**Background**

Parcel and parts warehouses move goods in wheeled cage carts, and staff spend much of the shift pushing them. We want a lifting warehouse AGV with its own cage cart. The vehicle drives under the cart, lifts it clear, carries it, sets it down and leaves. The cart also rolls by hand. Staff give orders at a screen while standing.

**Goals**

- Carry 300 kg, cart included, with the goods' centre up to 100 mm ahead of or behind the cart's middle.
- Travel at 1 m/s or more when laden, and climb and stop on 5 % ramps.
- Run 4 hours between charges at an average draw of 200 W.
- Take a stack 550 × 650 mm in plan and 750 mm high, loaded through a door, and keep in anything of 60 mm or larger.
- Works cost of vehicle and cart together: €9,000 at most.

**Constraints**

- 400 sets a year.
- Laden, it passes openings 1.0 m wide and turns on the spot within a 1.5 m circle.
- Nothing stands higher than 1.4 m, so that staff see over it.
- Vehicle and empty cart together weigh 130 kg at most.
- Dry indoor use, IP20, on level concrete with joints up to 4 mm high.
- It charges from the sites' 48 V chargers, at a dock or by a hand-held lead.
- It works among people: ISO 3691-4, with stop functions to PL d. Stop buttons must be within reach both low at the nose and at standing height.
- The maker is a sheet-metal and machine-building shop. Moulds are bought outside, and each must pay for itself within two years. Its edge-finishing drum takes small parts only; long ones are finished by hand.

---

**What has to be carried, and where**

The 300 kg splits into a 30 kg cart and 270 kg of goods. I size the drives for a robot of 85 kg, so 385 kg rolls. On a 5 % ramp that weighs back with 385 × 9.81 × 0.05 = 189 N. Rolling resistance at 2 % adds 76 N, and pulling away at 0.5 m/s² adds 193 N, which makes 458 N in all.

Turning in 1.5 m settles the layout. Two driven wheels on one line let the robot turn about its own middle. The farthest point is then a rear cart castor's brake pedal: the leg stands at 335 and 463 mm from the axle's centre, 571 mm out, and the pedal swings 73 mm further. That gives a circle of 1.29 m. With the axle moved 283 mm forward, to the front castors, the circle grows to 1.78 m and fails.

The cart is 700 × 780 mm. The robot measures 487 mm over its side trims and passes between cart castors that leave 524 mm even with their pedals turned inward.

The mast stands at the nose, so the cart's middle lies 88 mm behind the axle, with 18 mm between mast and cart. The price is that the mast blocks the cart's front door until the robot has left.

**Grip that grows with the load**

Four castors and two rigid drive wheels can lose grip at a floor joint. Drive wheels pressed down by springs alone don't work either. Laden, the pair needs about 1,300 N on the floor, and springs of that force would lift the whole empty robot, which weighs 834 N.

So each drive wheel shares a 10 mm S355 rocker with a front castor. The pivot lies 120 mm ahead of the wheel and 135 mm behind the castor's contact, so the wheel gets 53 % of whatever the pivot carries. A 157 N spring, 178 mm behind the pivot, adds some load when empty. The rear castors are bought with 8 mm of springing, so that a laden robot keeps all wheels down on a twisted floor.

Each wheel is 140 mm across and needs 458 × 0.07 / 2 = 16 N m for a pull-away on the ramp, and 9.3 N m to keep climbing. A 0.8 N m servo on a 20:1 planetary reducer gives 15 N m continuously and 30 N m at peak. At 1.2 m/s the motor turns at 3,275 of its 3,300 rpm. Two 6205 bearings take the wheel load. The reducer's keyed shaft floats with 0.1 mm of play, so it passes torque only.

The spring brakes hold 2 × 0.8 × 20 / 0.07 = 457 N. Down the ramp they alone slow the robot at (457 − 189) / 385 = 0.70 m/s², so it stops from 1.2 m/s in 1.03 m. With reaction time and margin, the scanners' field reaches 1.6 m ahead.

**Lifting a load that sits behind the lift**

With the goods 100 mm back, their centre lies 188 mm behind the lift's centre, and the tipping moment is about 524 N m. One central screw would leave that to the guides. Four bushes 40 mm long would each see 524 / (4 × 0.04) = 3.3 kN at their ends, and would bind. So four 16 × 5 ball screws stand on a 280 mm circle and take the moment themselves. The rear one carries 2.6 kN and the front one is pulled up with 1.1 kN, which is why each runs in a pair of angular-contact bearings. Four 20 mm posts take only side loads.

Four motors would need no belt, but they add three servos, reducers and drivers. The cost aim decides for one motor and one toothed belt. Lifting 314 kg takes 3,080 × 0.005 / 2π / 0.85 = 2.9 N m; the 0.64 N m servo with its 15:1 reducer gives 8.8. At 16 mm/s the 60 mm stroke takes 4 s. The first 20 mm closes the gap under the cart and the other 40 mm raises it.

The lift's large plates are aluminium, for the mass limit. A rubber pad bears the cart's front rail and three cross rails and holds them by friction. Two stops under the cart keep it off the mast.

**A frame for 400 a year**

A cast chassis 700 mm long would need a large tool. Laser-cut and folded S235, welded, needs none and suits the shop: a 3 mm base plate, 4 mm side frames and cross beams. The lift's 15 mm base plate bolts onto the side frames, and four pillars carry the deck. Parts too long for the edge-finishing drum, such as the side frames, are brushed by hand where a hand meets their edges.

The covers are different. Their bosses and scanner pedestal would need much hand work on formed sheet, so I mould them in ABS. Front and rear cover come from one mould, which then makes 800 parts a year. The mast is an aluminium extrusion with 3 mm walls; the harness runs inside it. It puts the screen's centre 1.13 m up.

**The cage**

Panels of 1 mm sheet would weigh about 17 kg, all of it taken from the goods. Bought crimped mesh weighs 3.1 kg and leaves openings of 50.5 mm. It is welded to hoops of bent 20 mm tube.

The base is 30 × 30 × 1.5 mm tube. If the three cross rails bring all 2,700 N to the side rails, each sees 163 N m at mid-span: 163,000 / 1,548 mm³ = 105 MPa, against 235. With the goods 100 mm off centre and on two cross rails, it is 186 N m and 120 MPa. The posts' holes lie close to the legs, where the moment is small. Four 100 kg castors carry the cart. The door turns through 187.5° and shuts on two spring bolts.

**Power, cables and safety**

The pack has 13 groups of five lithium-ion cells in series, at 3.6 V and 25 Ah a group, 1,170 Wh. Down to 10 % charge it gives 5.3 h at 200 W when new, and 4.2 h with a fifth of its capacity gone; four cells a group would by then give only 3.4 h. The 65 cells stand in seven staggered rows of ten and nine, since six straight rows of ten would hold only 60. Two 270° safety scanners at opposite corners look out through the slot between body and deck. They, both stop buttons and both bumper edges go to a bought safety controller, which cuts torque and brake supply. The motor leads have slack for the rockers, and the battery lead, the isolator's loop and the long feeds are sleeved in braid against cut edges.

**Assembly and service**

The welded frame gets its rear castors, then the complete rocker drives from the sides. Electrics follow, then the lift, built and belted on the bench, then shelves, bumpers, deck, mast and head. Battery, covers, carrier and lift plate come last.

A drive comes out sideways after its side cover, plugs, castor, spring and pin. Its plugs lie behind a cover in the belly, and the battery comes out downward, so for either job the robot must first be hoisted onto trestles by four eye bolts in the lift plate.

**Check against the brief**

- Payload 300 kg: met by motors and cart rails as worked above. The rear screw carries up to 2.7 kN, as the robot docks 15 mm short of the cart's stops; the ratings of screw, nut and bearings have to be checked against that before release. With the goods well back I estimate that the lift guides' play is nearly used up; to be tested.
- Speed: met, 1.2 m/s.
- 5 % ramp: torque and brakes meet it. Grip is to be tested: 458 / 1,300 = 0.35 of friction with the goods centred, and an estimated 0.5 with them 120 mm back.
- 4 hours: met by calculation, with 5.3 h from a new pack and 13 × 3.6 V × 25 Ah × 0.8 × 0.9 / 200 W = 4.2 h with a fifth of the capacity gone.
- Stack: met, about 638 × 715 mm inside and 838 mm high. Items of 60 mm: met up to the stack's height, with 50.5 mm openings; near the top rim the hoops' rounded corners leave wider gaps.
- 1.0 m openings: met, 816 mm with the cart's castors swung out. Turning circle: met, 1.29 m, or 1.31 m when docked 15 mm short.
- Height: met, 1,244 mm over the buttons.
- Mass: not shown yet against 130 kg. I budget 79 kg for the robot, 6 kg less than I size its drives for, and 30 kg for the cart, 109 kg in all. The parts may add up to some 118 kg, which would put the robot 3 kg above what I size its drives for; they have to be summed piece by piece, cables included, and weighed.
- 4 mm joints, IP20 and PL d: to be tested and assessed.
- ISO 3691-4: missed as long as the lift's closing gaps, described below, have no guard; the rest is to be assessed.
- 48 V charging: met, by tail dock and side socket.
- Stop buttons: met, one 125 mm up on the nose and one 1.24 m up on the head.
- €9,000, and two years for each mould to pay for itself: not costed. The single lift motor, the shared cover mould and the frame without tools serve it. Still to be worked out are a priced parts list and, for each mould, its price against the yearly saving over folded sheet.

Some weak spots remain. The gap between lift carrier and deck closes to 9 mm with no guard, so the lift moves only while the scanners see nobody within 0.4 m of the cart. An arm can still reach in from there, so before release a bellows just inside the lift plate's edge must shut off, at every height, both this gap and the one between plate and deck, which closes from 95 to 35 mm. Whether it folds that flat, and how it is fixed round the mast's notch, has to be worked out; the model doesn't have it yet. The lift's brake has no hand release, so a dead robot keeps its cart in the air. That stays open: the lift needs a brake with a hand release, and a way to let the load down slowly.

design.py (build123d, millimetres) builds the pieces and their assembly, and ends with product, the parts list, where each made piece names the folder of its shop programs. Its other words: bodies: what moves as one, the first standing still; joins: how the copies of a body hold; joints: a tree, each at 0 in the pose drawn; stops: copies that meet at the end of a range; couples: gears, screws, belts and cables; rolls: how it runs on the floor; springs: their two ends; order: each copy with the way it comes from, and how far; show: about six seconds of the product at work; along: threaded on before the wire is fixed; carries: the load of its use; yearly: how many are made in a year; spec: the ratings, loads, sizes and flows of such a product; drives: what moves each axis; tools: tool points with their payload; harnesses: wires and cables with their ends, holds and runs, cut to length. Part 1 of 5:

FILE: design.py
"""Lifting warehouse robot, 300 kg class, with its mesh cage cart. The nose points to -y, the robot's left is +x."""

import functools
import math

from build123d import *


X, Y, Z = (1, 0, 0), (0, 1, 0), (0, 0, 1)
NX, NY, NZ = (-1, 0, 0), (0, -1, 0), (0, 0, -1)
ADD, CUT, KEEP = Mode.ADD, Mode.SUBTRACT, Mode.INTERSECT
SIDES = (1, -1)
FAR = 600

# Metric screws
CLEAR = {3: 3.4, 4: 4.5, 5: 5.5, 6: 6.6, 8: 9}
PITCH = {3: 0.5, 4: 0.7, 5: 0.8, 6: 1, 8: 1.25, 12: 1.75}
CAP_HEAD = {3: 5.5, 4: 7, 5: 8.5, 6: 10, 8: 13}
BUTTON_HEAD = {3: 5.7, 4: 7.6, 5: 9.5, 6: 10.5, 8: 14}
SUNK_HEAD, CLINCH_HOLE = 2.24, 8.7
BUSH_PRESS, BUSH_EASE = 0.07, 0.08  # on the diameter; a rocker bush comes so much over size inside, and closes to 20.02 in its seat
GUIDE_EASE = 0.1  # a guide bush closes to 20.07, and leaves its post 0.13 of play and 3 mrad of tilt
EDGE_BREAK = 0.3  # on the cut edges that a hand meets
SMALL_HOLE, LARGE_HOLE = 16.2, 22.3  # IEC 60947-5-1 panel holes

# Body in plan: a rectangle with cut and blended corners
HALF_W, HALF_L = 228, 370
CORNER_X, CORNER_Y = 60, 80
END_BLEND, SIDE_BLEND = 40, 100

# Covers
WALL = 3
COVE, TRIM_COVE = WALL / 2, 1.25  # inside corners
HEM_Z, CREASE_Z, SHOULDER_Z, CROWN_Z = 50, 166, 190, 195
SHOULDER_IN, CROWN_IN = 38, 75
LEAN = 1  # the wall's hem stands this far outside the plan, its crease this far inside
SEAM_Y, SEAM = 250, 0.5
COVER_SCREW_Y, END_SCREW_ANGLE = 243, 8
LOW_SCREW_Z, HIGH_SCREW_Z = 60, 153
COVER_HOLE, COVER_SEAT, COVER_FLANGE = 4.8, 0.5, 6.9  # the covers float 0.9 each way under flanged heads
ARCH_Z, ARCH_IN, ARCH_OUT, ARCH_T, ARCH_DEPTH = 76, 78, 96, 3.5, 22
LIP_RISE = 1.5  # the ends of the arch's lip lean 4 degrees for the mould's shut-off
FOOT_Y, FOOT_OUT, FOOT_RAMP, FOOT_SCREW = 145, 14, 118, (110, 38)
TRIM_SCREW = (81, 108)
HATCH_Y, HATCH_Z, HINGE_D = (126, 202), (74, 147), 4
KNOB_AT, KNOB_D, KNOB_RECESS = (216, 105), 18, (27, 0.6)
MAGNET_AT, MAGNET, STRIKER_T = (195, 110), (8, 2), 0.5
DOCK_W, DOCK_Z = 88, (54, 96)

# Nose panel
NOSE_Y, NOSE_TOP, NOSE_RECESS = 297, 157, 4
NOSE_EDGE_Y = (291, 298)  # the window's edge at the floor and at its top: it leans 2.5 degrees for the mould's shut-off
NOSE_FACE_Z = (76, 150)
NOSE_FACE = -HALF_L + NOSE_RECESS
NOSE_SCREWS = [(86, 61), (-86, 61), (148, 149), (-148, 149)]
TAIL_SCREWS = [(112, 61), (-112, 61), *NOSE_SCREWS[2:]]
PANEL_HOLE, PANEL_BORE = 3.8, (6.3, 6.8)  # the end panels float 0.4 each way on their screws
NOSE_BUTTONS, NOSE_CAMERA, NOSE_STOP = [(-84, 129), (-59, 129)], (0, 134), (88, 125)
DEPTH_W, DEPTH_H, DEPTH_Z = 84, 18, 70
SOUND_HOLE = (206, 61)
LIGHT_EDGE = [(195, 86), (205, 106), (185, 106), (181, 101)]
LIGHT_SEAT, LIGHT_DEPTH, LIGHT_WALL, LIGHT_LEAD, LIGHT_LEAD_HOLE = 2.5, 5.5, 2.3, (20, 93.5), 7  # the trough behind the band
GATE_RELIEF = (7, 0.8, 2)  # width, drop and depth of the pocket under the light guide's gate
STRIP_W, STRIP_T, STRIP_END = 10, 1.5, 324
LASER_AT, LASER_WAY, POD_D, LASER_D = (206, -327, 130), (0.05, -0.75, -0.66), 17, 8

# Bumpers
BUMPER_OUT, BUMPER_Z, BUMPER_R = 14, (26, 49.8), (5, 9)
RAIL_IN, RAIL_T, RAIL_TOP, RAIL_TAB_TOP, RAIL_END = 2.7, 3, 49.5, 68, 86
EDGE_LEAD, EDGE_Z, EDGE_END = (88, 37.5), (33, 42), FOOT_Y + 4
BUMPER_WALL, FOAM_T, RIBBON_T = 2.5, 10, 3.5

# Frame
BASE_Z, BASE_T, FRAME_T = 25, 3, 4
FLOOR = BASE_Z + BASE_T
FRAME_TOP, FRAME_X, FLANGE_X, BOLT_X = 130, 150, 182, 171
BEAM_Y, END_Y, END_T, END_W, END_TOP = 213, 349, 3, 160, 158
SHELF_T, EAR_X = 3, 222
SHELF_TOP = FRAME_TOP + SHELF_T
FRONT_SHELF_Y, REAR_SHELF_Y = (-275, -185), (232, 320)
FRONT_SHELF_BOLTS, REAR_SHELF_BOLTS, LIFT_BOLTS = (-263, -197), (244, 306), (-105, 105, 205)
FLANGE_NUTS = FRONT_SHELF_BOLTS + LIFT_BOLTS + REAR_SHELF_BOLTS
SERVICE_X, SOCKET_AT = 210, (162, 108)
BELLY_Y, BELLY_HALF, BELLY_LAP, BELLY_T = -82, (95, 40), 12, 2

# Drive wheels and rockers
WHEEL_R, RIM_R, TREAD_W, TREAD_X = 70, 62, 38, 184
CAP_R, CAP_FACE_R, CAP_H, CAP_PCD = 64, 52, 9, 112
WEB_T, WHEEL_PCD = 6, 38
TREAD_KEYS, TREAD_KEY_D, TREAD_KEY_DEPTH, TREAD_GROOVES = 12, 8, 2, (6, 29.5)
ROCKER_X, ROCKER_T, ROCKER_R, ROCKER_SWING = 162, 10, 43, 3.3
PIVOT, HORN_R, STOP_PAD_T = (-120, 78), 10, 6
PIN_D, BUSH_D, BOSS_L, DOUBLER_T = 20, 23, 30, 6
PIVOT_BOSS_L, PIN_SOCKET, PIN_HEAD, BUSH_FLANGE, ROCKER_FLOAT = 44, 28, 4, 2, 0.3
TAIL_Y, TAIL_Z, PEG_D, PEG_SEAT = 58, (36, 52.5), 8, 3.5  # the rocker's tail carries the wheel spring
WHEEL_SPRING_D, WHEEL_SPRING_WIRE, WHEEL_SPRING_L = 22, 3, FRAME_TOP - FRAME_T - PEG_SEAT - TAIL_Z[1]
SERVO_SQUARE, SERVO_PILOT, SERVO_PCD, SERVO_SHAFT, SERVO_KEY = 60, 50, 70, 14, 5  # 60 mm servo flange
REDUCER_L, STATOR_L, BRAKE_L, ENCODER_L = 58, 58, 26, 17
KEYWAY_TO, HUB_FLOAT = SERVO_SHAFT / 2 + 2.3, 0.1  # DIN 6885; the greased hub has this play, so that it passes torque only
HUB_BEARING = (25, 52, 15)  # 6205
BORE_GROOVE_W, HUB_CARRIER_L = 2.15, 38  # DIN 472 for 52 x 2
CASTOR_X, CASTOR_Y, CASTOR_H, CASTOR_R, CASTOR_TRAIL = 146, 283, 85, 31.5, 28
CASTOR_BOLTS, CASTOR_PAD_T, SEAT_T = (36, 21), 8, 8
TWIN_W, TWIN_GAP, WELL_R, WELL_T = 14, 8, 63, 1.5
WELL_SLOT, WELL_EASE = 3, 2  # room for the front castors to swing with their rockers
SPRUNG_R, SPRUNG_PIVOT, SPRUNG_SWING, SPRUNG_CROWN = 30, -14, 11, 69  # the rear castors' wheels rise 8 on a swing arm

# Deck
DECK_IN, DECK_Z, DECK_TOP, DECK_T, SKIRT_T = 12, 217, 255, 4, 2
OPENING_R = 167
NECK_SIDE, NECK_END, NECK_Z, NECK_T = (178, 250), (100, 304), 186, 3
DECK_SCREWS = [(148, 344), (203, 253), (203, 84), (128, 263)]
PILLAR_AT, PILLAR_D = (135, 245), 20
SCANNER_AT, SCANNER_D, PEDESTAL_D, SCANNER_BOLTS = (161, 311), 40, 47, 15
SCANNER_BOX, RIB_LANE_Z = (58, 25), 240

# Lift
STROKE, LIFTED = 60, 20
PLATE_Z, PLATE_T, PAD_T = 310, 10, 4
CARRIER_Z, CARRIER_T, CARRIER_R = 270, 12, 158
SCREW_R, SCREW_ANGLE, POST_R, SPACER_R = 140, 13, 92, 138
SPACER_ANGLES = (75, 120, 238, 328)  # two flank the rear screw, under the cart's overhang
LIFT_BASE_T, LEAD, SHIM_T, IDLER_WELL, HOIST_AT = 15, 5, 0.5, (20.1, 5), (150, 170)
LIFT_TOP = FRAME_TOP + LIFT_BASE_T
SCREW_BEARING, SEAT_DEPTH = (12, 32, 10), 8  # 7201
SEAT_Z = LIFT_TOP - SEAT_DEPTH
HOUSING_PCD, GUIDE_PCD, NUT_PCD, SLEEVE_PCD = 58, 47, 38, 25
PULLEY_Z, PULLEY_H, PULLEY_R, BELT_W, BELT_T, IDLER_R = 162, 19, 18.5, 15, 2.2, 15  # HTD 5M, 24 teeth
NUT_Z, NUT_FLANGE, NUT_L = 217, 10, 38
POST_D, POST_L, GUIDE_H, GUIDE_BUSH = 20, 106, 104, (26, 40)
POST_JOURNAL, POST_COLLAR, POST_WELL = POST_D / 2 - 0.03, 4, 4.5
MOTOR_AT, IDLERS, MOTOR_PLATE_Z = (70, 200), [(100, 92), (18, 140)], 184
SLIDE_T, SLIDE_TRAVEL, SLIDE_SLOTS = 6, 12, [(38, -9), (38, 9)]
MOTOR_POSTS = [(64, 156), (116, 166), (116, 203), (30, 239)]
GUARD_T, GUARD_H, GUARD_FOOT = 1.5, 39, 20
FLAG_AT, SWITCH_Z, BRACKET_Y = (0, -66), (163, 223), -34

# Mast and head
MAST_FRONT, MAST_BACK, MAST_TOP, MAST_WALL = -375, -320, 989, 3
MAST_FLAT, MAST_ARCS = 14, [(100, 24), (29, 63)]  # half the flat, then radius and sweep of each arc
MAST_PAD, MAST_SEAT, MAST_SPOTFACE = -365, -368.5, 12
MAST_SCREW_X, MAST_SCREW_Z, HEAD_SCREW_Z, MAST_CAMERA_Z = 38, (235, 281), 969, 878
MAST_NOTCH, SOCKET_W, SOCKET_TOP, ARM_TOP, ARM_START, ARM_END = 74, 54, 300, 246, -328, -180
SOCKET_T = 6
HEAD_TOP, HEAD_WALL, HEAD_BACK = 1220, 2.5, -322
HEAD_COVE = HEAD_WALL / 2  # inside corners
CHIN_Z, CHIN_OUT, CHIN_BLEND, CHIN_SLOT, CHIN_RELIEF = (1003, 1046), 55, 20, 9, 1
SCREEN_W, SCREEN_H, SCREEN_T, SCREEN_TILT = 244, 181, 15, 17
SCREEN_AT = (0, -405, 1128)
GLASS_W, GLASS_H, GLASS_DROP, VESA = 236, 166, 3.5, 75
BROW_CORE = [(54, 8.2, 1.5), (114, 8.2, 4), (119.5, 14, 1.4), (119, 3, 7), (60, 3, 7)]
HEAD_BUTTON, SIDE_BUTTON, PAUSE_BUTTON = (54, -360), (-348, 1122), (0, 10)
HEAD_BOSSES = [(24, 1166), (-24, 1166), (44, 1000), (-44, 1000)]

# Electrics
BATTERY_X, BATTERY_Y, BATTERY_H, LEAD_RECESS = (-120, 110), (42, 208), 90, (182, 92)
TRAY_TOP, TRAY_SLIDE, TRAY_PLAY, TRAY_BOLT, KEYHOLE_D = 32, 10, 1, (130, 60), 12
LEDGE_X, LEDGE_T = 122, 6
DRIVER_SIZE, DRIVER_BOLT = (100, 64, 30), 55
WHEEL_DRIVER_AT, LIFT_DRIVER_AT = (63, -166), (0, 286)
CONVERTER_AT, CONVERTER_SIZE, CONVERTER_BOLT = (0, -262), (74, 74, 32), 43
COMPUTER_AT, COMPUTER_SIZE, COMPUTER_BOLT = (-62, -230), (92, 80, 28), 52
CONTACTOR_AT, CONTACTOR_BOLT, CONTACTOR_H = (36, 244), 26, 48
SAFETY_AT, SAFETY_SIZE, SAFETY_BOLT = (121, -310), (50, 90, 24), 31
SAFETY_SOCKETS = {"left speed": (37, 8), "right speed": (37, 18), "board": (15, 14), "front field": (-21, 17), "rear field": (-35, 9)}
RESISTOR_AT, RESISTOR_SIZE, RESISTOR_BOLT = (-20, 236), (50, 16, 16), 31
SIGNAL_AT, SIGNAL_SIZE = (61, -230), (116, 84)
POWER_AT, POWER_SIZE = (0, 306), (160, 72)
POWER_PROPS = [(10, 3.5), (50, -3), (-16, 31), (28.8, 31), (-29.5, -2), (-72.5, 0)]  # standoffs beside the plugs and fuses
BOARD_T, BOARD_GAP, BOARD_EDGE = 1.6, 8, 5

# Cart
CART_W, CART_L = 700, 780
CART_Y = 88  # leaves 18 to the mast and a finger's 25 to the head
CART_Z, SQUARE, TUBE_WALL, CART_FLOOR_T = 324, 30, 1.5, 1.5
HOOP_FOOT = CART_Z + SQUARE
LEG_Z, GUSSET, GUSSET_T = 93, 45, 3
CROSS_RAILS, PLUG_T = (-200, 0, 200), 12
CART_STOP_X, CART_STOP_Z, CART_STOP_T = 70, 278, 4
POST_FOOT, POST_HOLE = CART_Z + 0.5, 20.25  # the side panels' posts pass through both walls of the rails and drain below
CART_WHEEL_R, CART_WHEEL_W, CART_TRAIL = 34, 22, 30
HOOP_WALL, DOOR_STOP, CORNER_TAB = 3, (20, 30, 8), (14, 40)
TUBE_D, HOOP_R, HOOP_TOP, DOOR_BOTTOM = 20, 85, 1184, 368
SIDE_X, SIDE_HALF = 334, 356
SLEEVE_D, SLEEVE_H, COLLAR_H = 26, 28, 5
DOOR_FLOAT = 3  # the door rests on the lower collar; this play under the upper one takes up the welded frames' scatter
POST_STEP = (TUBE_D + SLEEVE_D) / 2 * math.cos(math.radians(45))
DOOR_OPEN = round(225 - math.degrees(math.asin((TUBE_D + DOOR_STOP[2]) / (TUBE_D + SLEEVE_D))), 1)
END_HALF, END_PANEL_Y = SIDE_X - POST_STEP, SIDE_HALF + POST_STEP
FITTING_Z, LATCH_H, LATCH_T = (530, 1055), 33, 2
WIRE_D, ROW_Z, ROW_PITCH, ROWS, COLUMN_PITCH = 2.5, 398, 52.5, 15, 53
SIDE_COLUMNS, END_COLUMNS = 6, 5  # upright wires on each side of the middle one
CRIMP, CRIMP_R = 2.3, 20
MESH_OFF, MESH_LAP, MESH_TAIL = (TUBE_D + WIRE_D) / 2, 2, 8  # the mesh lies on the hoop's inner face, its straight ends just past the crown

# Spring bolts, from the door post's axis
HOOK_T, HOOK_X, FINGER_H, KEEPER_T, LATCH_SCREW_X = 3, 33, 12, 4, 21
HOOK_Y, HOOK_FLARE = (17, 28), 5
BOLT_D, BOLT_HOLE, BOLT_TAIL, LATCH_OPEN = 8, 8.4, -40, 9
TAB_H, TONGUE_H = 18, 16
SPRING_X, SPRING_D, SPRING_WIRE = (-36, -15), 10.4, 0.8


# ---------------------------------------------------------------- patterns and features


def corners(x, y):
    return [(x, -y), (-x, -y), (x, y), (-x, y)]


def ring(diameter, count, start=0, centre=(0, 0)):
    turns = [math.radians(start + 360 * k / count) for k in range(count)]
    return [(centre[0] + diameter / 2 * math.cos(a), centre[1] + diameter / 2 * math.sin(a)) for a in turns]


def around(centre, spots):
    return [(centre[0] + x, centre[1] + y) for x, y in spots]


def mirrored(half):
    """A whole outline from its right half."""
    return half + [(-p[0], *p[1:]) for p in reversed(half)]


def level(z):
    return Plane.XY.offset(z)


def side_plane(x):
    """Sketch axes y and z; extrudes toward +x."""
    return Plane.YZ.offset(x)


def cross_plane(y):
    """Sketch axes x and z; extrudes toward -y."""
    return Plane.XZ.offset(-y)


def aim(at, way, across=None):
    return Plane(origin=at, z_dir=way, x_dir=across).location


def outline(points, plane=Plane.XY):
    """A polygon; a third number rounds that corner."""
    with BuildSketch(plane) as sketch:
        flat = [p[:2] for p in points]
        area = sum(a[0] * b[1] - a[1] * b[0] for a, b in zip(flat, flat[1:] + flat[:1]))
        Polygon(*(flat if area > 0 else flat[::-1]), align=None)
        for radius in sorted({p[2] for p in points if len(p) > 2}):
            spots = [Vector(p[:2]) for p in points if p[2:] == (radius,)]
            fillet([v for v in sketch.vertices() if any((Vector(v) - s).length < 1e-6 for s in spots)], radius)
    return sketch.sketch


def rect(u0, u1, v0, v1, *radius):
    return [(u0, v0, *radius), (u1, v0, *radius), (u1, v1, *radius), (u0, v1, *radius)]


def bent(path, thickness, radius):
    """The section of a bent sheet whose metal lies to the left of the path."""
    spots = [Vector(p) for p in path]
    normals = [Vector(Z).cross(b - a).normalized() for a, b in zip(spots, spots[1:])]
    near, far = [], []
    for spot, before, after in zip(spots, normals[:1] + normals, normals + normals[-1:]):
        other = spot + (before + after) * (thickness / (1 + before.dot(after)))
        turn = before.cross(after).Z
        radii = [(), ()] if abs(turn) < 1e-9 else [(radius,), (radius + thickness,)][:: -1 if turn > 0 else 1]
        near.append((spot.X, spot.Y, *radii[0]))
        far.append((other.X, other.Y, *radii[1]))
    return near + far[::-1]


def prism(points, plane, length, mode=ADD):
    extrude(outline(points, plane), length, dir=plane.z_dir, mode=mode)


def block(x0, x1, y0, y1, z0, z1, mode=ADD):
    with Locations(((x0 + x1) / 2, (y0 + y1) / 2, (z0 + z1) / 2)):
        Box(abs(x1 - x0), abs(y1 - y0), abs(z1 - z0), mode=mode)


def rods(diameter, spots, start, end, plane=Plane.XY, mode=ADD, end_diameter=None):
    """Cylinders or cones square to the plane, between two heights over it."""
    with Locations(*[plane.location * Pos(u, v, (start + end) / 2) for u, v in spots]):
        if end_diameter is None:
            Cylinder(diameter / 2, end - start, mode=mode)
        else:
            Cone(diameter / 2, end_diameter / 2, end - start, mode=mode)


def holes(diameter, spots, start=-FAR, end=FAR, plane=Plane.XY, end_diameter=None):
    rods(diameter, spots, start, end, plane, CUT, end_diameter)


def sunk_holes(thread, spots, top, depth, plane=Plane.XY):
    """Clearance holes, countersunk for ISO 10642."""
    head = SUNK_HEAD * thread
    holes(CLEAR[thread], spots, top - depth, top, plane)
    holes(CLEAR[thread], spots, top - (head - CLEAR[thread]) / 2, top + 0.5, plane, head + 1)


def turned(profile, mode=ADD):
    """A body of revolution about z from (radius, z) points."""
    revolve(outline(profile, Plane.XZ), Axis.Z, mode=mode)


def tube(outer, inner, z0, z1, edge=0.5):
    """The profile of a ring or rod with chamfered outer edges."""
    r, bore = outer / 2, inner / 2
    return [(bore, z0), (r - edge, z0), (r, z0 + edge), (r, z1 - edge), (r - edge, z1), (bore, z1)]


def edges_in(part, *planes):
    return part.edges().filter_by(lambda edge: any(all(abs(plane.to_local_coords(edge @ t).Z) < 0.001 for t in (0, 0.5, 1)) for plane in planes))


def hexagon(flats):
    return ring(flats / math.cos(math.radians(30)), 6)


CENTRE = [(0, 0)]


def plan(inset):
    """The body's outline, moved inward."""
    side = (HALF_W - inset, HALF_L - CORNER_Y - inset / 3, max(SIDE_BLEND - inset, 30))
    end = (HALF_W - CORNER_X - inset / 2, HALF_L - inset, max(END_BLEND - inset, 12))
    return mirrored([(end[0], -end[1], end[2]), (side[0], -side[1], side[2]), side, end])


def neck_plan(inset):
    slant = math.atan2(NECK_END[1] - NECK_SIDE[1], NECK_SIDE[0] - NECK_END[0])
    side = (NECK_SIDE[0] - inset, NECK_SIDE[1] - inset * math.tan(math.pi / 4 - slant / 2), 2 * NECK_T - inset)
    end = (NECK_END[0] - inset * math.tan(slant / 2), NECK_END[1] - inset, 2 * NECK_T - inset)
    return mirrored([(end[0], -end[1], end[2]), (side[0], -side[1], side[2]), side, end])


def lean_at(z):
    return LEAN * (2 * (z - HEM_Z) / (CREASE_Z - HEM_Z) - 1)


def cover_seat(z):
    return HALF_W - lean_at(z) - COVER_SEAT


def board_corners(size):
    return corners(size[0] / 2 - BOARD_EDGE, size[1] / 2 - BOARD_EDGE)


def pair(x, centre=(0, 0)):
    return around(centre, [(x, 0), (-x, 0)])


def flange_bolts(rows):
    return [(s * BOLT_X, y) for y in rows for s in SIDES]


def end_screw(side):
    """The seat of a rear cover screw, on the blend behind the seam."""
    way = Vector(side * math.cos(math.radians(END_SCREW_ANGLE)), math.sin(math.radians(END_SCREW_ANGLE)), 0)
    centre = Vector(side * (HALF_W - SIDE_BLEND), HALF_L - CORNER_Y - SIDE_BLEND / 3, LOW_SCREW_Z)
    return Plane(origin=centre + way * (SIDE_BLEND - lean_at(LOW_SCREW_Z)), z_dir=way * (CREASE_Z - HEM_Z) + Vector(0, 0, 2 * LEAN))


FLANK = Plane(origin=(HALF_W - lean_at(0), 0, 0), x_dir=Y, z_dir=(CREASE_Z - HEM_Z, 0, 2 * LEAN))  # the left cover's face
SCREEN = Plane(origin=SCREEN_AT, x_dir=X, z_dir=(0, -math.cos(math.radians(SCREEN_TILT)), math.sin(math.radians(SCREEN_TILT))))
CHIN = Plane(origin=(0, MAST_FRONT - CHIN_OUT / 2, sum(CHIN_Z) / 2), x_dir=X, z_dir=(0, CHIN_Z[0] - CHIN_Z[1], -CHIN_OUT))
LASERS = [Plane(origin=(s * LASER_AT[0], *LASER_AT[1:]), z_dir=(s * LASER_WAY[0], *LASER_WAY[1:])) for s in SIDES]
SERVO_BOLTS = ring(SERVO_PCD, 4, 45)
SCREWS = ring(2 * SCREW_R, 4, SCREW_ANGLE)
POSTS = ring(2 * POST_R, 4, SCREW_ANGLE + 45)
SPACERS = [p for angle in SPACER_ANGLES for p in ring(2 * SPACER_R, 1, angle)]
HOUSING_BOLTS = [p for c in SCREWS for p in ring(HOUSING_PCD, 3, 60, c)]
GUIDE_BOLTS = [p for c in POSTS for p in ring(GUIDE_PCD, 3, 60, c)]
SLEEVE_BOLTS = [p for c in SCREWS for p in ring(SLEEVE_PCD, 2, 0, c)]
SLIDE_BOLTS = around(IDLERS[0], SLIDE_SLOTS)
LIFT_COVER_SCREWS = pair(185, (0, -95)) + pair(185, (0, 140))
BRACKET_BOLTS = pair(12, (0, BRACKET_Y + 22))
SENSOR_BEAM = [(0, BRACKET_Y + 8)]
DECK_BOLTS = [p for spot in DECK_SCREWS for p in corners(*spot)]
SCANNERS = [(-SCANNER_AT[0], -SCANNER_AT[1]), SCANNER_AT]
SCANNER_SCREWS = [p for c in SCANNERS for p in around(c, corners(SCANNER_BOLTS, SCANNER_BOLTS))]
COLLAR_SCREWS = pair(40, (0, MAST_BACK + 8))
CASTORS = corners(CASTOR_X, CASTOR_Y)
BELLY_SCREWS = corners(*(half + BELLY_LAP / 2 for half in BELLY_HALF))
TRAY_BOLTS = around((0, sum(BATTERY_Y) / 2), corners(*TRAY_BOLT))
SIGNAL_HOLES, POWER_HOLES = board_corners(SIGNAL_SIZE), board_corners(POWER_SIZE) + POWER_PROPS
WHEEL_SPRINGS = pair(ROCKER_X + ROCKER_T / 2, (0, TAIL_Y))
BATTERY_FEET = around((sum(BATTERY_X) / 2, sum(BATTERY_Y) / 2), corners(100, 70))
VESA_HOLES = corners(VESA / 2, VESA / 2)
ROOF_BUTTONS = pair(HEAD_BUTTON[0]) + [PAUSE_BUTTON]
WHEEL_DRIVERS, CONTACTORS = pair(WHEEL_DRIVER_AT[0], (0, WHEEL_DRIVER_AT[1])), pair(CONTACTOR_AT[0], (0, CONTACTOR_AT[1]))
FLOOR_UNIT_BOLTS = [*(p for c in WHEEL_DRIVERS for p in pair(DRIVER_BOLT, c)), *pair(CONVERTER_BOLT, CONVERTER_AT), *(p for c in CONTACTORS for p in pair(CONTACTOR_BOLT, c))]
SAFETY_BOLTS, RESISTOR_BOLTS = ring(2 * SAFETY_BOLT, 2, 90, SAFETY_AT), pair(RESISTOR_BOLT, RESISTOR_AT)
DEPTH_SCREWS, DOCK_SCREWS = pair(30, (0, DEPTH_Z)), pair(36, (0, sum(DOCK_Z) / 2))


# ---------------------------------------------------------------- frame


def make_base_plate():
    with BuildPart() as part:
        prism(plan(RAIL_IN), Plane.XY, BASE_T)
        for s in SIDES:
            prism(rect(s * (ROCKER_X - 3), s * FAR, -ARCH_IN - 4, ARCH_IN + 4, 6), Plane.XY, BASE_T, CUT)
        holes(2 * WELL_R - 1, CASTORS[2:])
        with BuildSketch():  # the front castors swing back as they drop
            with Locations(*around((0, WELL_SLOT / 2), CASTORS[:2])):
                SlotCenterToCenter(WELL_SLOT, 2 * WELL_R - 1, rotation=90)
        extrude(amount=BASE_T, mode=CUT)
        prism(rect(-BELLY_HALF[0], BELLY_HALF[0], BELLY_Y - BELLY_HALF[1], BELLY_Y + BELLY_HALF[1], 12), Plane.XY, BASE_T, CUT)  # a hand reaches the wheel motors' plugs
        holes(3, around((0, BELLY_Y), BELLY_SCREWS))
        prism(rect(-FRAME_X - 0.5, FRAME_X + 0.5, BATTERY_Y[0] - 2, BATTERY_Y[1] + 2, 4), Plane.XY, BASE_T, CUT)  # the battery comes out here
        holes(3, FLOOR_UNIT_BOLTS)
        holes(3, around(POWER_AT, POWER_HOLES))
    return part.part


def make_belly_cover():
    x, y = (half + BELLY_LAP for half in BELLY_HALF)
    with BuildPart() as part:
        prism(rect(-x, x, -y, y, 6), Plane.XY, BELLY_T)
        sunk_holes(3, BELLY_SCREWS, BELLY_T, BELLY_T)
    return part.part


@functools.cache
def make_left_side_frame(brushed=True):
    bay = BEAM_Y + FRAME_T
    with BuildPart() as part:
        prism(bent([(FLANGE_X, FRAME_TOP), (FRAME_X, FRAME_TOP), (FRAME_X, FLOOR)], FRAME_T, FRAME_T), cross_plane(END_Y), 2 * END_Y)
        web = side_plane(FRAME_X)
        prism(rect(-FAR, -bay, 0, 108, 8), web, FRAME_T, CUT)  # the rocker's castor swings here
        prism(rect(bay + 4, FAR, 0, CASTOR_H + SEAT_T, 8), web, FRAME_T, CUT)
        prism(rect(-41, 36, 0, 113, 8), web, FRAME_T, CUT)  # the reducer passes
        if brushed:  # the web's foot borders the battery's opening
            foot = ShapeList(edges_in(part, web)).group_by(Axis.Z)[0]
            chamfer(foot.sort_by(Axis.Y)[-1], EDGE_BREAK)
        prism(rect(228, 268, 98, 113, 7), web, FRAME_T, CUT)  # cable way
        holes(36.2, [PIVOT], 0, FRAME_T, web)
        holes(PEG_D, WHEEL_SPRINGS[:1])
        for s in SIDES:
            prism([(FLANGE_X, s * (END_Y - 22)), (FLANGE_X, s * END_Y), (FLANGE_X - 11, s * END_Y)], level(FRAME_TOP - FRAME_T), FRAME_T, CUT)
        holes(CLINCH_HOLE, [(BOLT_X, y) for y in FLANGE_NUTS])
    return part.part


def other_hand(piece, plane=Plane.YZ):
    with BuildPart() as part:
        add(piece)
        mirror(about=plane, mode=Mode.REPLACE)
    return part.part


def make_right_side_frame(brushed=True):
    return other_hand(make_left_side_frame(brushed))


def make_pivot_doubler():
    """Spreads the pivot's moment over the side frame's web, to base plate and cross beam."""
    top = FRAME_TOP - 2 * FRAME_T
    with BuildPart() as part:
        prism([(-BEAM_Y, 56), (-140, FLOOR), (-62, FLOOR), (-48, 50, 10), (-48, top, 10), (-140, top, 10), (-BEAM_Y, 100)], Plane.XY, DOUBLER_T)
        holes(36.2, [PIVOT])
    return part.part


def make_cross_beam():
    with BuildPart() as part:
        prism(rect(-FRAME_X, FRAME_X, FLOOR, FRAME_TOP), Plane.XY, FRAME_T)
        for s in SIDES:
            prism(rect(s * 10, s * 76, FLOOR + 16, FRAME_TOP - 14, 10), Plane.XY, FRAME_T, CUT)
    return part.part


def make_middle_beam():
    """Ties the side frames' webs together behind the wheel motors, and bears the lift base across its middle."""
    with BuildPart() as part:
        prism(mirrored([(FRAME_X, FLOOR), (FRAME_X, FRAME_TOP - 10), (120, FRAME_TOP - 10, 4), (115, FRAME_TOP)]), Plane.XY, BASE_T)
        holes(44, [(x, (FLOOR + FRAME_TOP) / 2) for x in (-70, 0, 70)])
    return part.part


def make_castor_pad():
    """Its slot straddles the rocker, so that the arm keeps its whole depth as far as the castor's axis."""
    with BuildPart() as part:
        prism([(-46, -32, 6), (46, -32, 6), (46, 32, 6), (36, 50, 4), (0, 50, 6), (-46, 32, 6)], Plane.XY, CASTOR_PAD_T)
        prism(rect(ROCKER_X - CASTOR_X - 0.15, ROCKER_X + ROCKER_T - CASTOR_X + 0.15, -2, FAR), Plane.XY, CASTOR_PAD_T, CUT)
        holes(6, corners(*CASTOR_BOLTS))
    return part.part


def well_path(radius):
    """Round a rear castor on the left, from the cross beam to the end plate."""
    knee, end = radius * math.tan(math.radians(22.5)) + WELL_EASE, END_Y - CASTOR_Y
    return [(-radius, BEAM_Y + FRAME_T - CASTOR_Y), (-radius, knee), (end - knee - radius, end)]


def make_wheel_well():
    """Shuts a castor and what it throws off from the electrics."""
    *path, (x, y) = well_path(WELL_R)
    with BuildPart() as part:
        prism(bent([*path, (x - 1.2, y - 1.2)], WELL_T, WELL_T), level((FLOOR - CASTOR_H) / 2), CASTOR_H - FLOOR)
    return part.part


def make_castor_seat():
    """Carries a rear castor and roofs its well, welded under the side frame between cross beam and tail plate."""
    with BuildPart() as part:
        front, rear, inner = BEAM_Y + FRAME_T - CASTOR_Y, END_Y - CASTOR_Y, FRAME_X - CASTOR_X - 1
        prism([(inner, front), (inner, front + 14, 2), (10, front + 14, 6), (46, -32, 6), (46, 32, 6), (10, rear), *reversed(well_path(WELL_R + WELL_T))], Plane.XY, SEAT_T)
        holes(6, corners(*CASTOR_BOLTS))
    return part.part


def end_plate():
    prism([(-END_W, FLOOR), (END_W, FLOOR), (END_W, END_TOP, 5), (-END_W, END_TOP, 5)], Plane.XY, END_T)
    holes(12, pair(EDGE_LEAD[0], (0, EDGE_LEAD[1])))


def make_nose_plate():
    with BuildPart() as part:
        end_plate()
        prism(rect(-130, 130, 84, END_TOP - 8, 8), Plane.XY, END_T, CUT)
        prism(rect(-10, 10, DEPTH_Z - 7, DEPTH_Z + 7, 3), Plane.XY, END_T, CUT)
        holes(3, NOSE_SCREWS)
        holes(CLEAR[3], DEPTH_SCREWS)
    return part.part


def make_tail_plate():
    with BuildPart() as part:
        end_plate()
        prism(mirrored([(48, 104, 6), (48, 56, 8), (102, 56, 8), (102, END_TOP - 12, 8)]), Plane.XY, END_T, CUT)  # a hand reaches fuses and plugs
        prism(rect(-14, 14, DOCK_Z[1] - 18, DOCK_Z[1], 4), Plane.XY, END_T, CUT)
        holes(3, DOCK_SCREWS + TAIL_SCREWS)
    return part.part


def make_service_plate():
    with BuildPart() as part:
        prism([(118, FLOOR), (205, FLOOR), (205, 80, 6), (236, 80, 5), (236, 126, 5), (210, 126, 5), (210, HATCH_Z[1] + 5, 5), (118, HATCH_Z[1] + 5, 5)], Plane.XY, END_T)
        holes(LARGE_HOLE, [SOCKET_AT, KNOB_AT])
    return part.part


def make_bumper_rail():
    with BuildPart() as part:
        prism(plan(RAIL_IN), level(FLOOR), RAIL_TAB_TOP - FLOOR)
        prism(plan(RAIL_IN + RAIL_T), level(FLOOR), RAIL_TAB_TOP - FLOOR, CUT)
        block(-FAR, FAR, -FAR, RAIL_END, 0, FAR, CUT)
        block(-FAR, FAR, 0, COVER_SCREW_Y - 10, RAIL_TOP, FAR, CUT)
        blend = (HALF_W - SIDE_BLEND, HALF_L - CORNER_Y - SIDE_BLEND / 3)
        tab_end = ring(FAR, 1, 2 * END_SCREW_ANGLE, blend)[0]
        prism(mirrored([blend, tab_end, (tab_end[0], FAR)]), level(RAIL_TOP), FAR, CUT)
        holes(3, [(COVER_SCREW_Y, LOW_SCREW_Z)], plane=Plane.YZ)
        for s in SIDES:
            holes(3, [(s * FOOT_SCREW[0], FOOT_SCREW[1])], -10, 0, Plane(Rot(Z=90 - 90 * s) * FLANK.location))
            holes(3, CENTRE, -10, 0, end_screw(s))
        holes(10, [EDGE_LEAD], plane=Plane.XZ)
    return part.part


def shelf(span, ear_y):
    """A tray across the side frames, with an ear bent up at each end for the side cover's top screw."""
    top = HIGH_SCREW_Z + 7 - FRAME_TOP
    prism(bent([(-EAR_X, top), (-EAR_X, 0), (EAR_X, 0), (EAR_X, top)], SHELF_T, SHELF_T), cross_plane(ear_y + 11), 22)
    prism(rect(-FLANGE_X, FLANGE_X, *span), Plane.XY, SHELF_T)
    holes(3, [(ear_y, HIGH_SCREW_Z - FRAME_TOP)], plane=Plane.YZ)
    holes(CLEAR[8], pair(PILLAR_AT[0], (0, math.copysign(PILLAR_AT[1], ear_y))))


def make_front_shelf():
    with BuildPart() as part:
        shelf(FRONT_SHELF_Y, -COVER_SCREW_Y)
        holes(CLEAR[6], flange_bolts(FRONT_SHELF_BOLTS))
        holes(3, pair(COMPUTER_BOLT, COMPUTER_AT))
        holes(3, around(SIGNAL_AT, SIGNAL_HOLES))
    return part.part


def make_rear_shelf():
    with BuildPart() as part:
        shelf(REAR_SHELF_Y, COVER_SCREW_Y)
        prism(rect(-112, 112, 0, 252, 5), Plane.XY, SHELF_T, CUT)
        for s in SIDES:
            prism(rect(s * 66, s * 142, 266, 308, 8), Plane.XY, SHELF_T, CUT)  # cable ways
        holes(CLEAR[6], flange_bolts(REAR_SHELF_BOLTS))
        holes(3, pair(DRIVER_BOLT, LIFT_DRIVER_AT))
    return part.part


def make_battery_tray():
    """Hangs by its keyholes on four screws, which are only slackened: it slides 10 to the left and comes down with its pack, 7.2 kg in all."""
    edge = FRAME_X - TRAY_PLAY
    with BuildPart() as part:
        prism(rect(-edge, edge - TRAY_SLIDE, BATTERY_Y[0] - TRAY_PLAY, BATTERY_Y[1] + TRAY_PLAY, 8), Plane.XY, BASE_T)
        holes(KEYHOLE_D, around((-TRAY_SLIDE, 0), TRAY_BOLTS))
        with BuildSketch():
            with Locations(*around((-TRAY_SLIDE / 2, 0), TRAY_BOLTS)):
                SlotCenterToCenter(TRAY_SLIDE, CLEAR[6])
        extrude(amount=BASE_T, mode=CUT)
        sunk_holes(4, [(x, -y) for x, y in BATTERY_FEET], 0, BASE_T, Plane(Rot(X=180)))
    return part.part


def make_battery_ledge():
    """Welded from above to a side frame's web and both beams."""
    with BuildPart() as part:
        prism([(LEDGE_X, BATTERY_Y[0] - 2), (FRAME_X, BATTERY_Y[0] - 2, 8), (FRAME_X, BEAM_Y, 8), (LEDGE_X, BEAM_Y)], level(-LEDGE_T / 2), LEDGE_T)
        holes(6, TRAY_BOLTS[::2])
    return part.part


def spacer(diameter, length, thread, depth):
    """A round post, tapped at both ends."""
    with BuildPart() as part:
        turned(tube(diameter, 0, 0, length))
        holes(thread, CENTRE, 0, depth)
        holes(thread, CENTRE, length - depth, length)
    return part.part


def make_pillar():
    return spacer(PILLAR_D, DECK_Z - SHELF_TOP, 8, 22)


# ---------------------------------------------------------------- rockers and drive wheels


def drill_point(radius):
    return radius / math.tan(math.radians(59))


def make_pivot_boss():
    """The pin seats on the cone of its blind bore, drawn in by a screw from outside"""
    r, floor = PIN_D / 2, PIVOT_BOSS_L - PIN_SOCKET
    with BuildPart() as part:
        turned(tube(36, 8, 0, PIVOT_BOSS_L, 1))
        turned([(0, floor - drill_point(r)), (r, floor), (r, PIVOT_BOSS_L), (0, PIVOT_BOSS_L)], CUT)
    return part.part


def make_rocker_boss():
    with BuildPart() as part:
        turned(tube(34, BUSH_D, 0, BOSS_L, 1))
    return part.part


PIN_OUT = BOSS_L + BUSH_FLANGE + ROCKER_FLOAT


def make_pivot_pin():
    r, bore, tip = PIN_D / 2 - 0.02, CLEAR[8] / 2, -PIN_OUT - BUSH_FLANGE - PIN_SOCKET
    with BuildPart() as part:
        turned([(bore, tip - drill_point(r - bore)), (r, tip), (r, 0), (15, 0), (15, PIN_HEAD - 0.5), (14.5, PIN_HEAD), (bore, PIN_HEAD)])
    return part.part


def make_wheel_spring():
    return plain_ring(WHEEL_SPRING_D, WHEEL_SPRING_D - 2 * WHEEL_SPRING_WIRE, WHEEL_SPRING_L)


def make_spring_peg():
    """The wheel spring's upper seat; z = 0 lies under the side frame's flange"""
    rim, nose, stem = WHEEL_SPRING_D / 2, WHEEL_SPRING_D / 2 - WHEEL_SPRING_WIRE - 0.5, PEG_D / 2 + 0.02
    with BuildPart() as part:
        turned([(0, -PEG_SEAT - 7), (nose - 1.5, -PEG_SEAT - 7), (nose, -PEG_SEAT - 4), (nose, -PEG_SEAT), (rim, -PEG_SEAT), (rim, -1.5), (rim - 2.5, 0), (stem, 0), (stem, FRAME_T - 0.6), (stem - 0.4, FRAME_T - 0.2), (0, FRAME_T - 0.2)])
    return part.part


def make_rocker():
    low, high, tip, pad_top = 51, 105, -CASTOR_Y - 26, CASTOR_H + CASTOR_PAD_T
    horn_top = FRAME_TOP - FRAME_T - STOP_PAD_T - (CASTOR_Y + PIVOT[0]) * math.sin(math.radians(ROCKER_SWING))
    with BuildPart() as part:
        prism([(0, low), (0, high), (-205, high, 30), (-245, 110, 10), (tip, 101, 4), (tip, pad_top), (-CASTOR_Y, pad_top, 2), (-CASTOR_Y, CASTOR_H + 1), (35 - CASTOR_Y, CASTOR_H + 1, 12), (-205, low, 30)], Plane.XY, ROCKER_T)
        rods(2 * ROCKER_R, [(0, WHEEL_R)], 0, ROCKER_T)
        prism(rect(0, TAIL_Y + 14, *TAIL_Z, 3), Plane.XY, ROCKER_T)
        prism(rect(TAIL_Y - 5.5, TAIL_Y + 5.5, TAIL_Z[0], TAIL_Z[1] + 7, 4), Plane.XY, ROCKER_T)  # the tang inside the spring
        with BuildSketch():  # the horn that meets the front stop pad
            with Locations((-CASTOR_Y, horn_top - HORN_R)):
                Circle(HORN_R)
                Rectangle(2 * HORN_R, HORN_R, align=(Align.CENTER, Align.MIN), mode=KEEP)
        extrude(amount=ROCKER_T)
        holes(SERVO_PILOT, [(0, WHEEL_R)])
        holes(CLEAR[5], around((0, WHEEL_R), SERVO_BOLTS))
        holes(34.2, [PIVOT])
    return part.part


def make_hub_carrier():
    """Holds the two wheel bearings; z = 0 lies on the rocker. DIN 472 groove for 52"""
    seat, pilot, end = HUB_BEARING[1] / 2, SERVO_PILOT / 2 - 0.02, 1 + 2 * HUB_BEARING[2]
    groove, mouth = end + BORE_GROOVE_W, HUB_CARRIER_L
    with BuildPart() as part:
        turned([(22, -4), (pilot - 0.5, -4), (pilot, -3.5), (pilot, 0), (42, 0), (42, 6.5), (41.5, 7), (30, 7), (30, mouth - 0.5), (29.5, mouth),
                (seat + 0.5, mouth), (seat, mouth - 0.5), (seat, groove), (27.5, groove), (27.5, end), (seat, end), (seat, 1), (22, 1)])
        holes(CLEAR[5], SERVO_BOLTS)
    return part.part


WEB_AT = TREAD_X + TREAD_W - WEB_T - ROCKER_X - ROCKER_T


def make_wheel_shaft():
    """Hollow, keyed to the reducer (DIN 6885, 5 mm), with a flange for the rim. DIN 471 groove for 25"""
    seat, bore, shoulder = HUB_BEARING[0] / 2, (SERVO_SHAFT + HUB_FLOAT) / 2, 1 + 2 * HUB_BEARING[2]
    with BuildPart() as part:
        turned([(bore, -2.2), (bore + 0.8, -3), (seat - 0.5, -3), (seat, -2.5), (seat, -0.3), (11.95, -0.3), (11.95, 1), (seat, 1), (seat, shoulder), (15.5, shoulder), (15.5, WEB_AT - 6),
                (25, WEB_AT - 6), (25, WEB_AT), (seat - 0.02, WEB_AT), (seat - 0.02, WEB_AT + 3.5), (seat - 0.5, WEB_AT + 4), (bore, WEB_AT + 4)])
        block(0, KEYWAY_TO, -SERVO_KEY / 2, SERVO_KEY / 2, -FAR, FAR, CUT)
        holes(6, ring(WHEEL_PCD, 4, 45))
    return part.part


TREAD_KEY_PLACES = [aim((x, y, TREAD_W / 2), (x, y, 0), Z) for x, y in ring(2 * RIM_R, TREAD_KEYS, 7)]


@functools.cache
def tread_seat():
    """The rim's outside: two grooves and a ring of drilled pockets, into which the tread keys."""
    point = drill_point(TREAD_KEY_D / 2)
    pocket = revolved([(0, -TREAD_KEY_DEPTH - point), (TREAD_KEY_D / 2, -TREAD_KEY_DEPTH), (TREAD_KEY_D / 2, 1), (0, 1)])
    grooves = [p for z in TREAD_GROOVES for p in ((RIM_R, z), (RIM_R - 1.5, z), (RIM_R - 1.5, z + 2.5), (RIM_R, z + 2.5))]
    with BuildPart() as part:
        turned([(0, 0), (RIM_R, 0), *grooves, (RIM_R, TREAD_W), (0, TREAD_W)])
        with Locations(*TREAD_KEY_PLACES):
            add(pocket, mode=CUT)
    return part.part

def make_rim():
    web, seat = TREAD_W - WEB_T, tread_seat()
    with BuildPart() as part:
        add(seat)
        turned([(0, 0), (50.5, 0), (50, 0.5), (50, web), (12.5, web), (12.5, TREAD_W), (0, TREAD_W)], CUT)
        holes(CLEAR[6], ring(WHEEL_PCD, 4, 45))
        holes(3, ring(CAP_PCD, 6, 30), TREAD_W - 10, TREAD_W)
    return part.part


def make_tread():
    seat = tread_seat()
    with BuildPart() as part:
        turned([(0, 0), (WHEEL_R - 0.5, 0, 3), (WHEEL_R, TREAD_W / 2 - 3), (WHEEL_R, TREAD_W / 2 + 3), (WHEEL_R - 0.5, TREAD_W - 3, 2), (CAP_R, TREAD_W), (0, TREAD_W)])
        add(seat, mode=CUT)
    return part.part


def make_hub_cap():
    dome = [(0, 0), (CAP_R, 0), (CAP_R - 0.1, 1.5), (CAP_FACE_R, CAP_H), (0, CAP_H)]
    with BuildPart() as part:
        turned(dome)
        turned([(0, 0), (CAP_R - 4, 0), (CAP_FACE_R - 1, CAP_H - WALL), (0, CAP_H - WALL)], CUT)
        rods(9.4, ring(CAP_PCD, 6, 30), 0, CAP_H - WALL, end_diameter=9.8)
        turned(dome, KEEP)
        holes(6.4, ring(CAP_PCD, 6, 30), 2, CAP_H, end_diameter=6.8)
        holes(CLEAR[3], ring(CAP_PCD, 6, 30))
    return part.part


# ---------------------------------------------------------------- lift


def make_lift_base():
    with BuildPart() as part:
        prism(mirrored([(70, -176, 8), (70, -120, 10), (FLANGE_X, -120, 6), (FLANGE_X, 229, 6), (108, 229, 6), (108, 249, 6)]), Plane.XY, LIFT_BASE_T)
        for window in (rect(-62, 28, 182, 222, 12), rect(-40, 14, 12, 84, 12)):
            prism(window, Plane.XY, LIFT_BASE_T, CUT)
        holes(27, SCREWS)
        holes(SCREW_BEARING[1], SCREWS, LIFT_BASE_T - SEAT_DEPTH, LIFT_BASE_T)
        holes(POST_D, POSTS)
        holes(SCREW_BEARING[1], POSTS, LIFT_BASE_T - POST_WELL, LIFT_BASE_T)  # the posts rest here while the carrier is off
        prism(rect(-12, 12, -FAR, WHEEL_DRIVER_AT[1] + 3, 3), Plane.XY, LIFT_BASE_T, CUT)  # a key reaches the drivers' inner screws
        holes(5, HOUSING_BOLTS + GUIDE_BOLTS + BRACKET_BOLTS)
        holes(CLEAR[6], flange_bolts(LIFT_BOLTS) + MOTOR_POSTS)
        holes(CLEAR[8], IDLERS[1:])
        holes(6, SLIDE_BOLTS)
        holes(IDLER_WELL[0], IDLERS[1:], LIFT_BASE_T - IDLER_WELL[1], LIFT_BASE_T)
        holes(3, RESISTOR_BOLTS, LIFT_BASE_T - 7, LIFT_BASE_T)
    return part.part


def make_belt_guard():
    """Shuts belt and cables off from the wheel arch; its two feet lie under the lift base's screws"""
    half = LIFT_BOLTS[1] + GUARD_FOOT / 2
    with BuildPart() as part:
        prism(bent([(FLANGE_X - GUARD_FOOT, 0), (FLANGE_X, 0), (FLANGE_X, GUARD_H)], GUARD_T, GUARD_T), cross_plane(half), 2 * half)
        block(0, FAR, GUARD_FOOT - half, half - GUARD_FOOT, 0, 4 * GUARD_T, CUT)
        holes(CLEAR[6], flange_bolts(LIFT_BOLTS[:2]))
    return part.part


def make_bearing_housing():
    seat, depth = SCREW_BEARING[1] / 2, 2 * SCREW_BEARING[2] - SEAT_DEPTH
    with BuildPart() as part:
        turned([(seat + 0.5, 0), (35, 0), (35, 6.5), (34.5, 7), (20, 7), (20, depth + 2.5), (19.5, depth + 3), (13.5, depth + 3), (13.5, depth), (seat, depth), (seat, 0.5)])
        holes(CLEAR[5], ring(HOUSING_PCD, 3, 60))
    return part.part


def make_guide_housing():
    bore = GUIDE_BUSH[0] / 2
    with BuildPart() as part:
        turned([(bore, -4), (15.5, -4), (15.98, -3.5), (15.98, 0), (29, 0), (29, 6.5), (28.5, 7), (18, 7), (18, GUIDE_H - 0.5), (17.5, GUIDE_H), (bore + 0.5, GUIDE_H), (bore, GUIDE_H - 0.5)])
        holes(CLEAR[5], ring(GUIDE_PCD, 3, 60))
    return part.part


def make_guide_post():
    """z = 0 lies under the carrier; the collar at its foot is the lift's upper hard stop."""
    r, collar = POST_JOURNAL, POST_COLLAR - POST_L
    with BuildPart() as part:
        turned([(0, -POST_L), (12, -POST_L), (12.5, 0.5 - POST_L), (12.5, collar), (r, collar), (r, -0.5), (r - 0.5, 0), (5.98, 0), (5.98, 10.5), (5.5, 11), (0, 11)])
        holes(6, CENTRE, -7, 11)
    return part.part


def make_nut_sleeve():
    top = CARRIER_Z - SHIM_T - NUT_Z - NUT_FLANGE
    with BuildPart() as part:
        turned([(14.5, 0), (23.5, 0), (24, 0.5), (24, 32), (22, 34), (16.5, 34), (16.5, top), (8.5, top), (8.5, 29), (14, 29), (14, 0.5)])
        holes(5, ring(NUT_PCD, 4, 45), 0, 14)
        holes(4, ring(SLEEVE_PCD, 2), top - 10, top)
    return part.part


def make_nut_shim():
    """One belt tooth moves a nut 0.21. Shims of 0.4 to 0.6, in steps of 0.05, level the four sleeves within 0.03"""
    with BuildPart() as part:
        rods(33, CENTRE, 0, SHIM_T)
        holes(17, CENTRE)
        holes(CLEAR[4], ring(SLEEVE_PCD, 2))
    return part.part


def make_lift_carrier():
    with BuildPart() as part:
        rods(2 * CARRIER_R, CENTRE, 0, CARRIER_T)
        holes(104, CENTRE)
        holes(17, SCREWS)
        holes(13, POSTS)  # the posts find their place before they are tightened
        holes(CLEAR[4], SLEEVE_BOLTS)
        holes(CLEAR[6], SPACERS + [FLAG_AT])
    return part.part


def make_plate_spacer():
    with BuildPart() as part:
        turned(tube(30, 6, 0, PLATE_Z - CARRIER_Z - CARRIER_T))
    return part.part


def make_lift_plate():
    with BuildPart() as part:
        prism(plan(DECK_IN), Plane.XY, PLATE_T)
        prism(rect(-88, 88, -FAR, MAST_BACK + 14, 8), Plane.XY, PLATE_T, CUT)
        holes(22, SCREWS)  # the screws' tips enter when it is down
        holes(24, SENSOR_BEAM)  # the cart sensor looks through
        sunk_holes(6, SPACERS, PLATE_T, PLATE_T)
        holes(8, corners(*HOIST_AT))  # for DIN 580 eye bolts, by which the robot is hoisted onto trestles
    return part.part


def make_lift_pad():
    """Bears the cart's front rail and its three cross rails"""
    with BuildPart() as part:
        prism(plan(DECK_IN + 16), Plane.XY, PAD_T)
        block(-FAR, FAR, -FAR, MAST_BACK + 16, 0, PAD_T, CUT)
        holes(24, SENSOR_BEAM + corners(*HOIST_AT))
        holes(16, SPACERS)
    return part.part


def make_motor_plate():
    with BuildPart() as part:
        prism([(52, 146, 8), (126, 156, 8), (126, 212, 8), (104, 234, 8), (18, 250, 8), (18, 226, 8), (36, 200, 8), (36, 166, 8)], Plane.XY, FRAME_T)
        holes(SERVO_PILOT + 0.3, [MOTOR_AT])
        holes(CLEAR[5], around(MOTOR_AT, SERVO_BOLTS))
        holes(CLEAR[6], MOTOR_POSTS)
    return part.part


def make_motor_post():
    return spacer(14, MOTOR_PLATE_Z - LIFT_TOP, 6, 16)


def make_idler_post():
    return revolved(tube(20, 8, -IDLER_WELL[1], PULLEY_Z - LIFT_TOP))


def make_tension_post():
    return revolved(tube(20, 8, 0, PULLEY_Z - LIFT_TOP))


def make_tension_slide():
    with BuildPart() as part:
        prism(rect(-17, 54, -18, 18, 6), Plane.XY, SLIDE_T)
        holes(20.3, CENTRE)
        with BuildSketch():
            with Locations(*SLIDE_SLOTS):
                SlotCenterToCenter(SLIDE_TRAVEL, CLEAR[6] + 0.2)
        extrude(amount=SLIDE_T, mode=CUT)
    return part.part


def make_lift_cover():
    """Keeps fingers and litter out of the belt"""
    ears = [p for x, y in LIFT_COVER_SCREWS if x > 0 for p in ((x - 8, y - 10), (x + 7, y - 10, 3), (x + 7, y + 10, 3), (x - 8, y + 10))]
    with BuildPart() as part:
        prism(mirrored([(ears[0][0], -168, 8), *ears, (ears[0][0], 168, 8)]), Plane.XY, GUARD_T)
        prism(mirrored([(13, FLAG_AT[1] - 13, 10), (13, BRACKET_Y - 6, 3), (24, BRACKET_Y - 6, 3), (24, 12, 6)]), Plane.XY, GUARD_T, CUT)
        holes(54, SCREWS)
        holes(42, POSTS)
        holes(8, SLIDE_BOLTS + MOTOR_POSTS[:1])
        holes(CLEAR[3], LIFT_COVER_SCREWS)
    return part.part


def make_switch_flag():
    tip = SWITCH_Z[0] + LIFTED - CARRIER_Z - 4
    with BuildPart() as part:
        turned([(0, tip), (9.5, tip), (10, tip + 0.5), (10, tip + 8), (7, tip + 8), (7, -0.5), (6.5, 0), (0, 0)])
        holes(6, CENTRE, -14, 0)
    return part.part


CART_SENSOR_SCREWS = [(0, 99), (0, 119)]


def make_switch_bracket():
    with BuildPart() as part:
        prism(bent([(0, 126), (0, 0), (32, 0)], SHELF_T, SHELF_T), side_plane(-20), 40)
        holes(12.2, [(0, z - LIFT_TOP) for z in SWITCH_Z], plane=Plane.XZ)
        holes(CLEAR[3], CART_SENSOR_SCREWS, plane=Plane.XZ)
        holes(CLEAR[5], [(x, y - BRACKET_Y) for x, y in BRACKET_BOLTS])
    return part.part


# ---------------------------------------------------------------- deck


def mast_notch(thickness):
    prism(rect(-MAST_NOTCH, MAST_NOTCH, -FAR, MAST_BACK + 0.5, 2), Plane.XY, thickness, CUT)
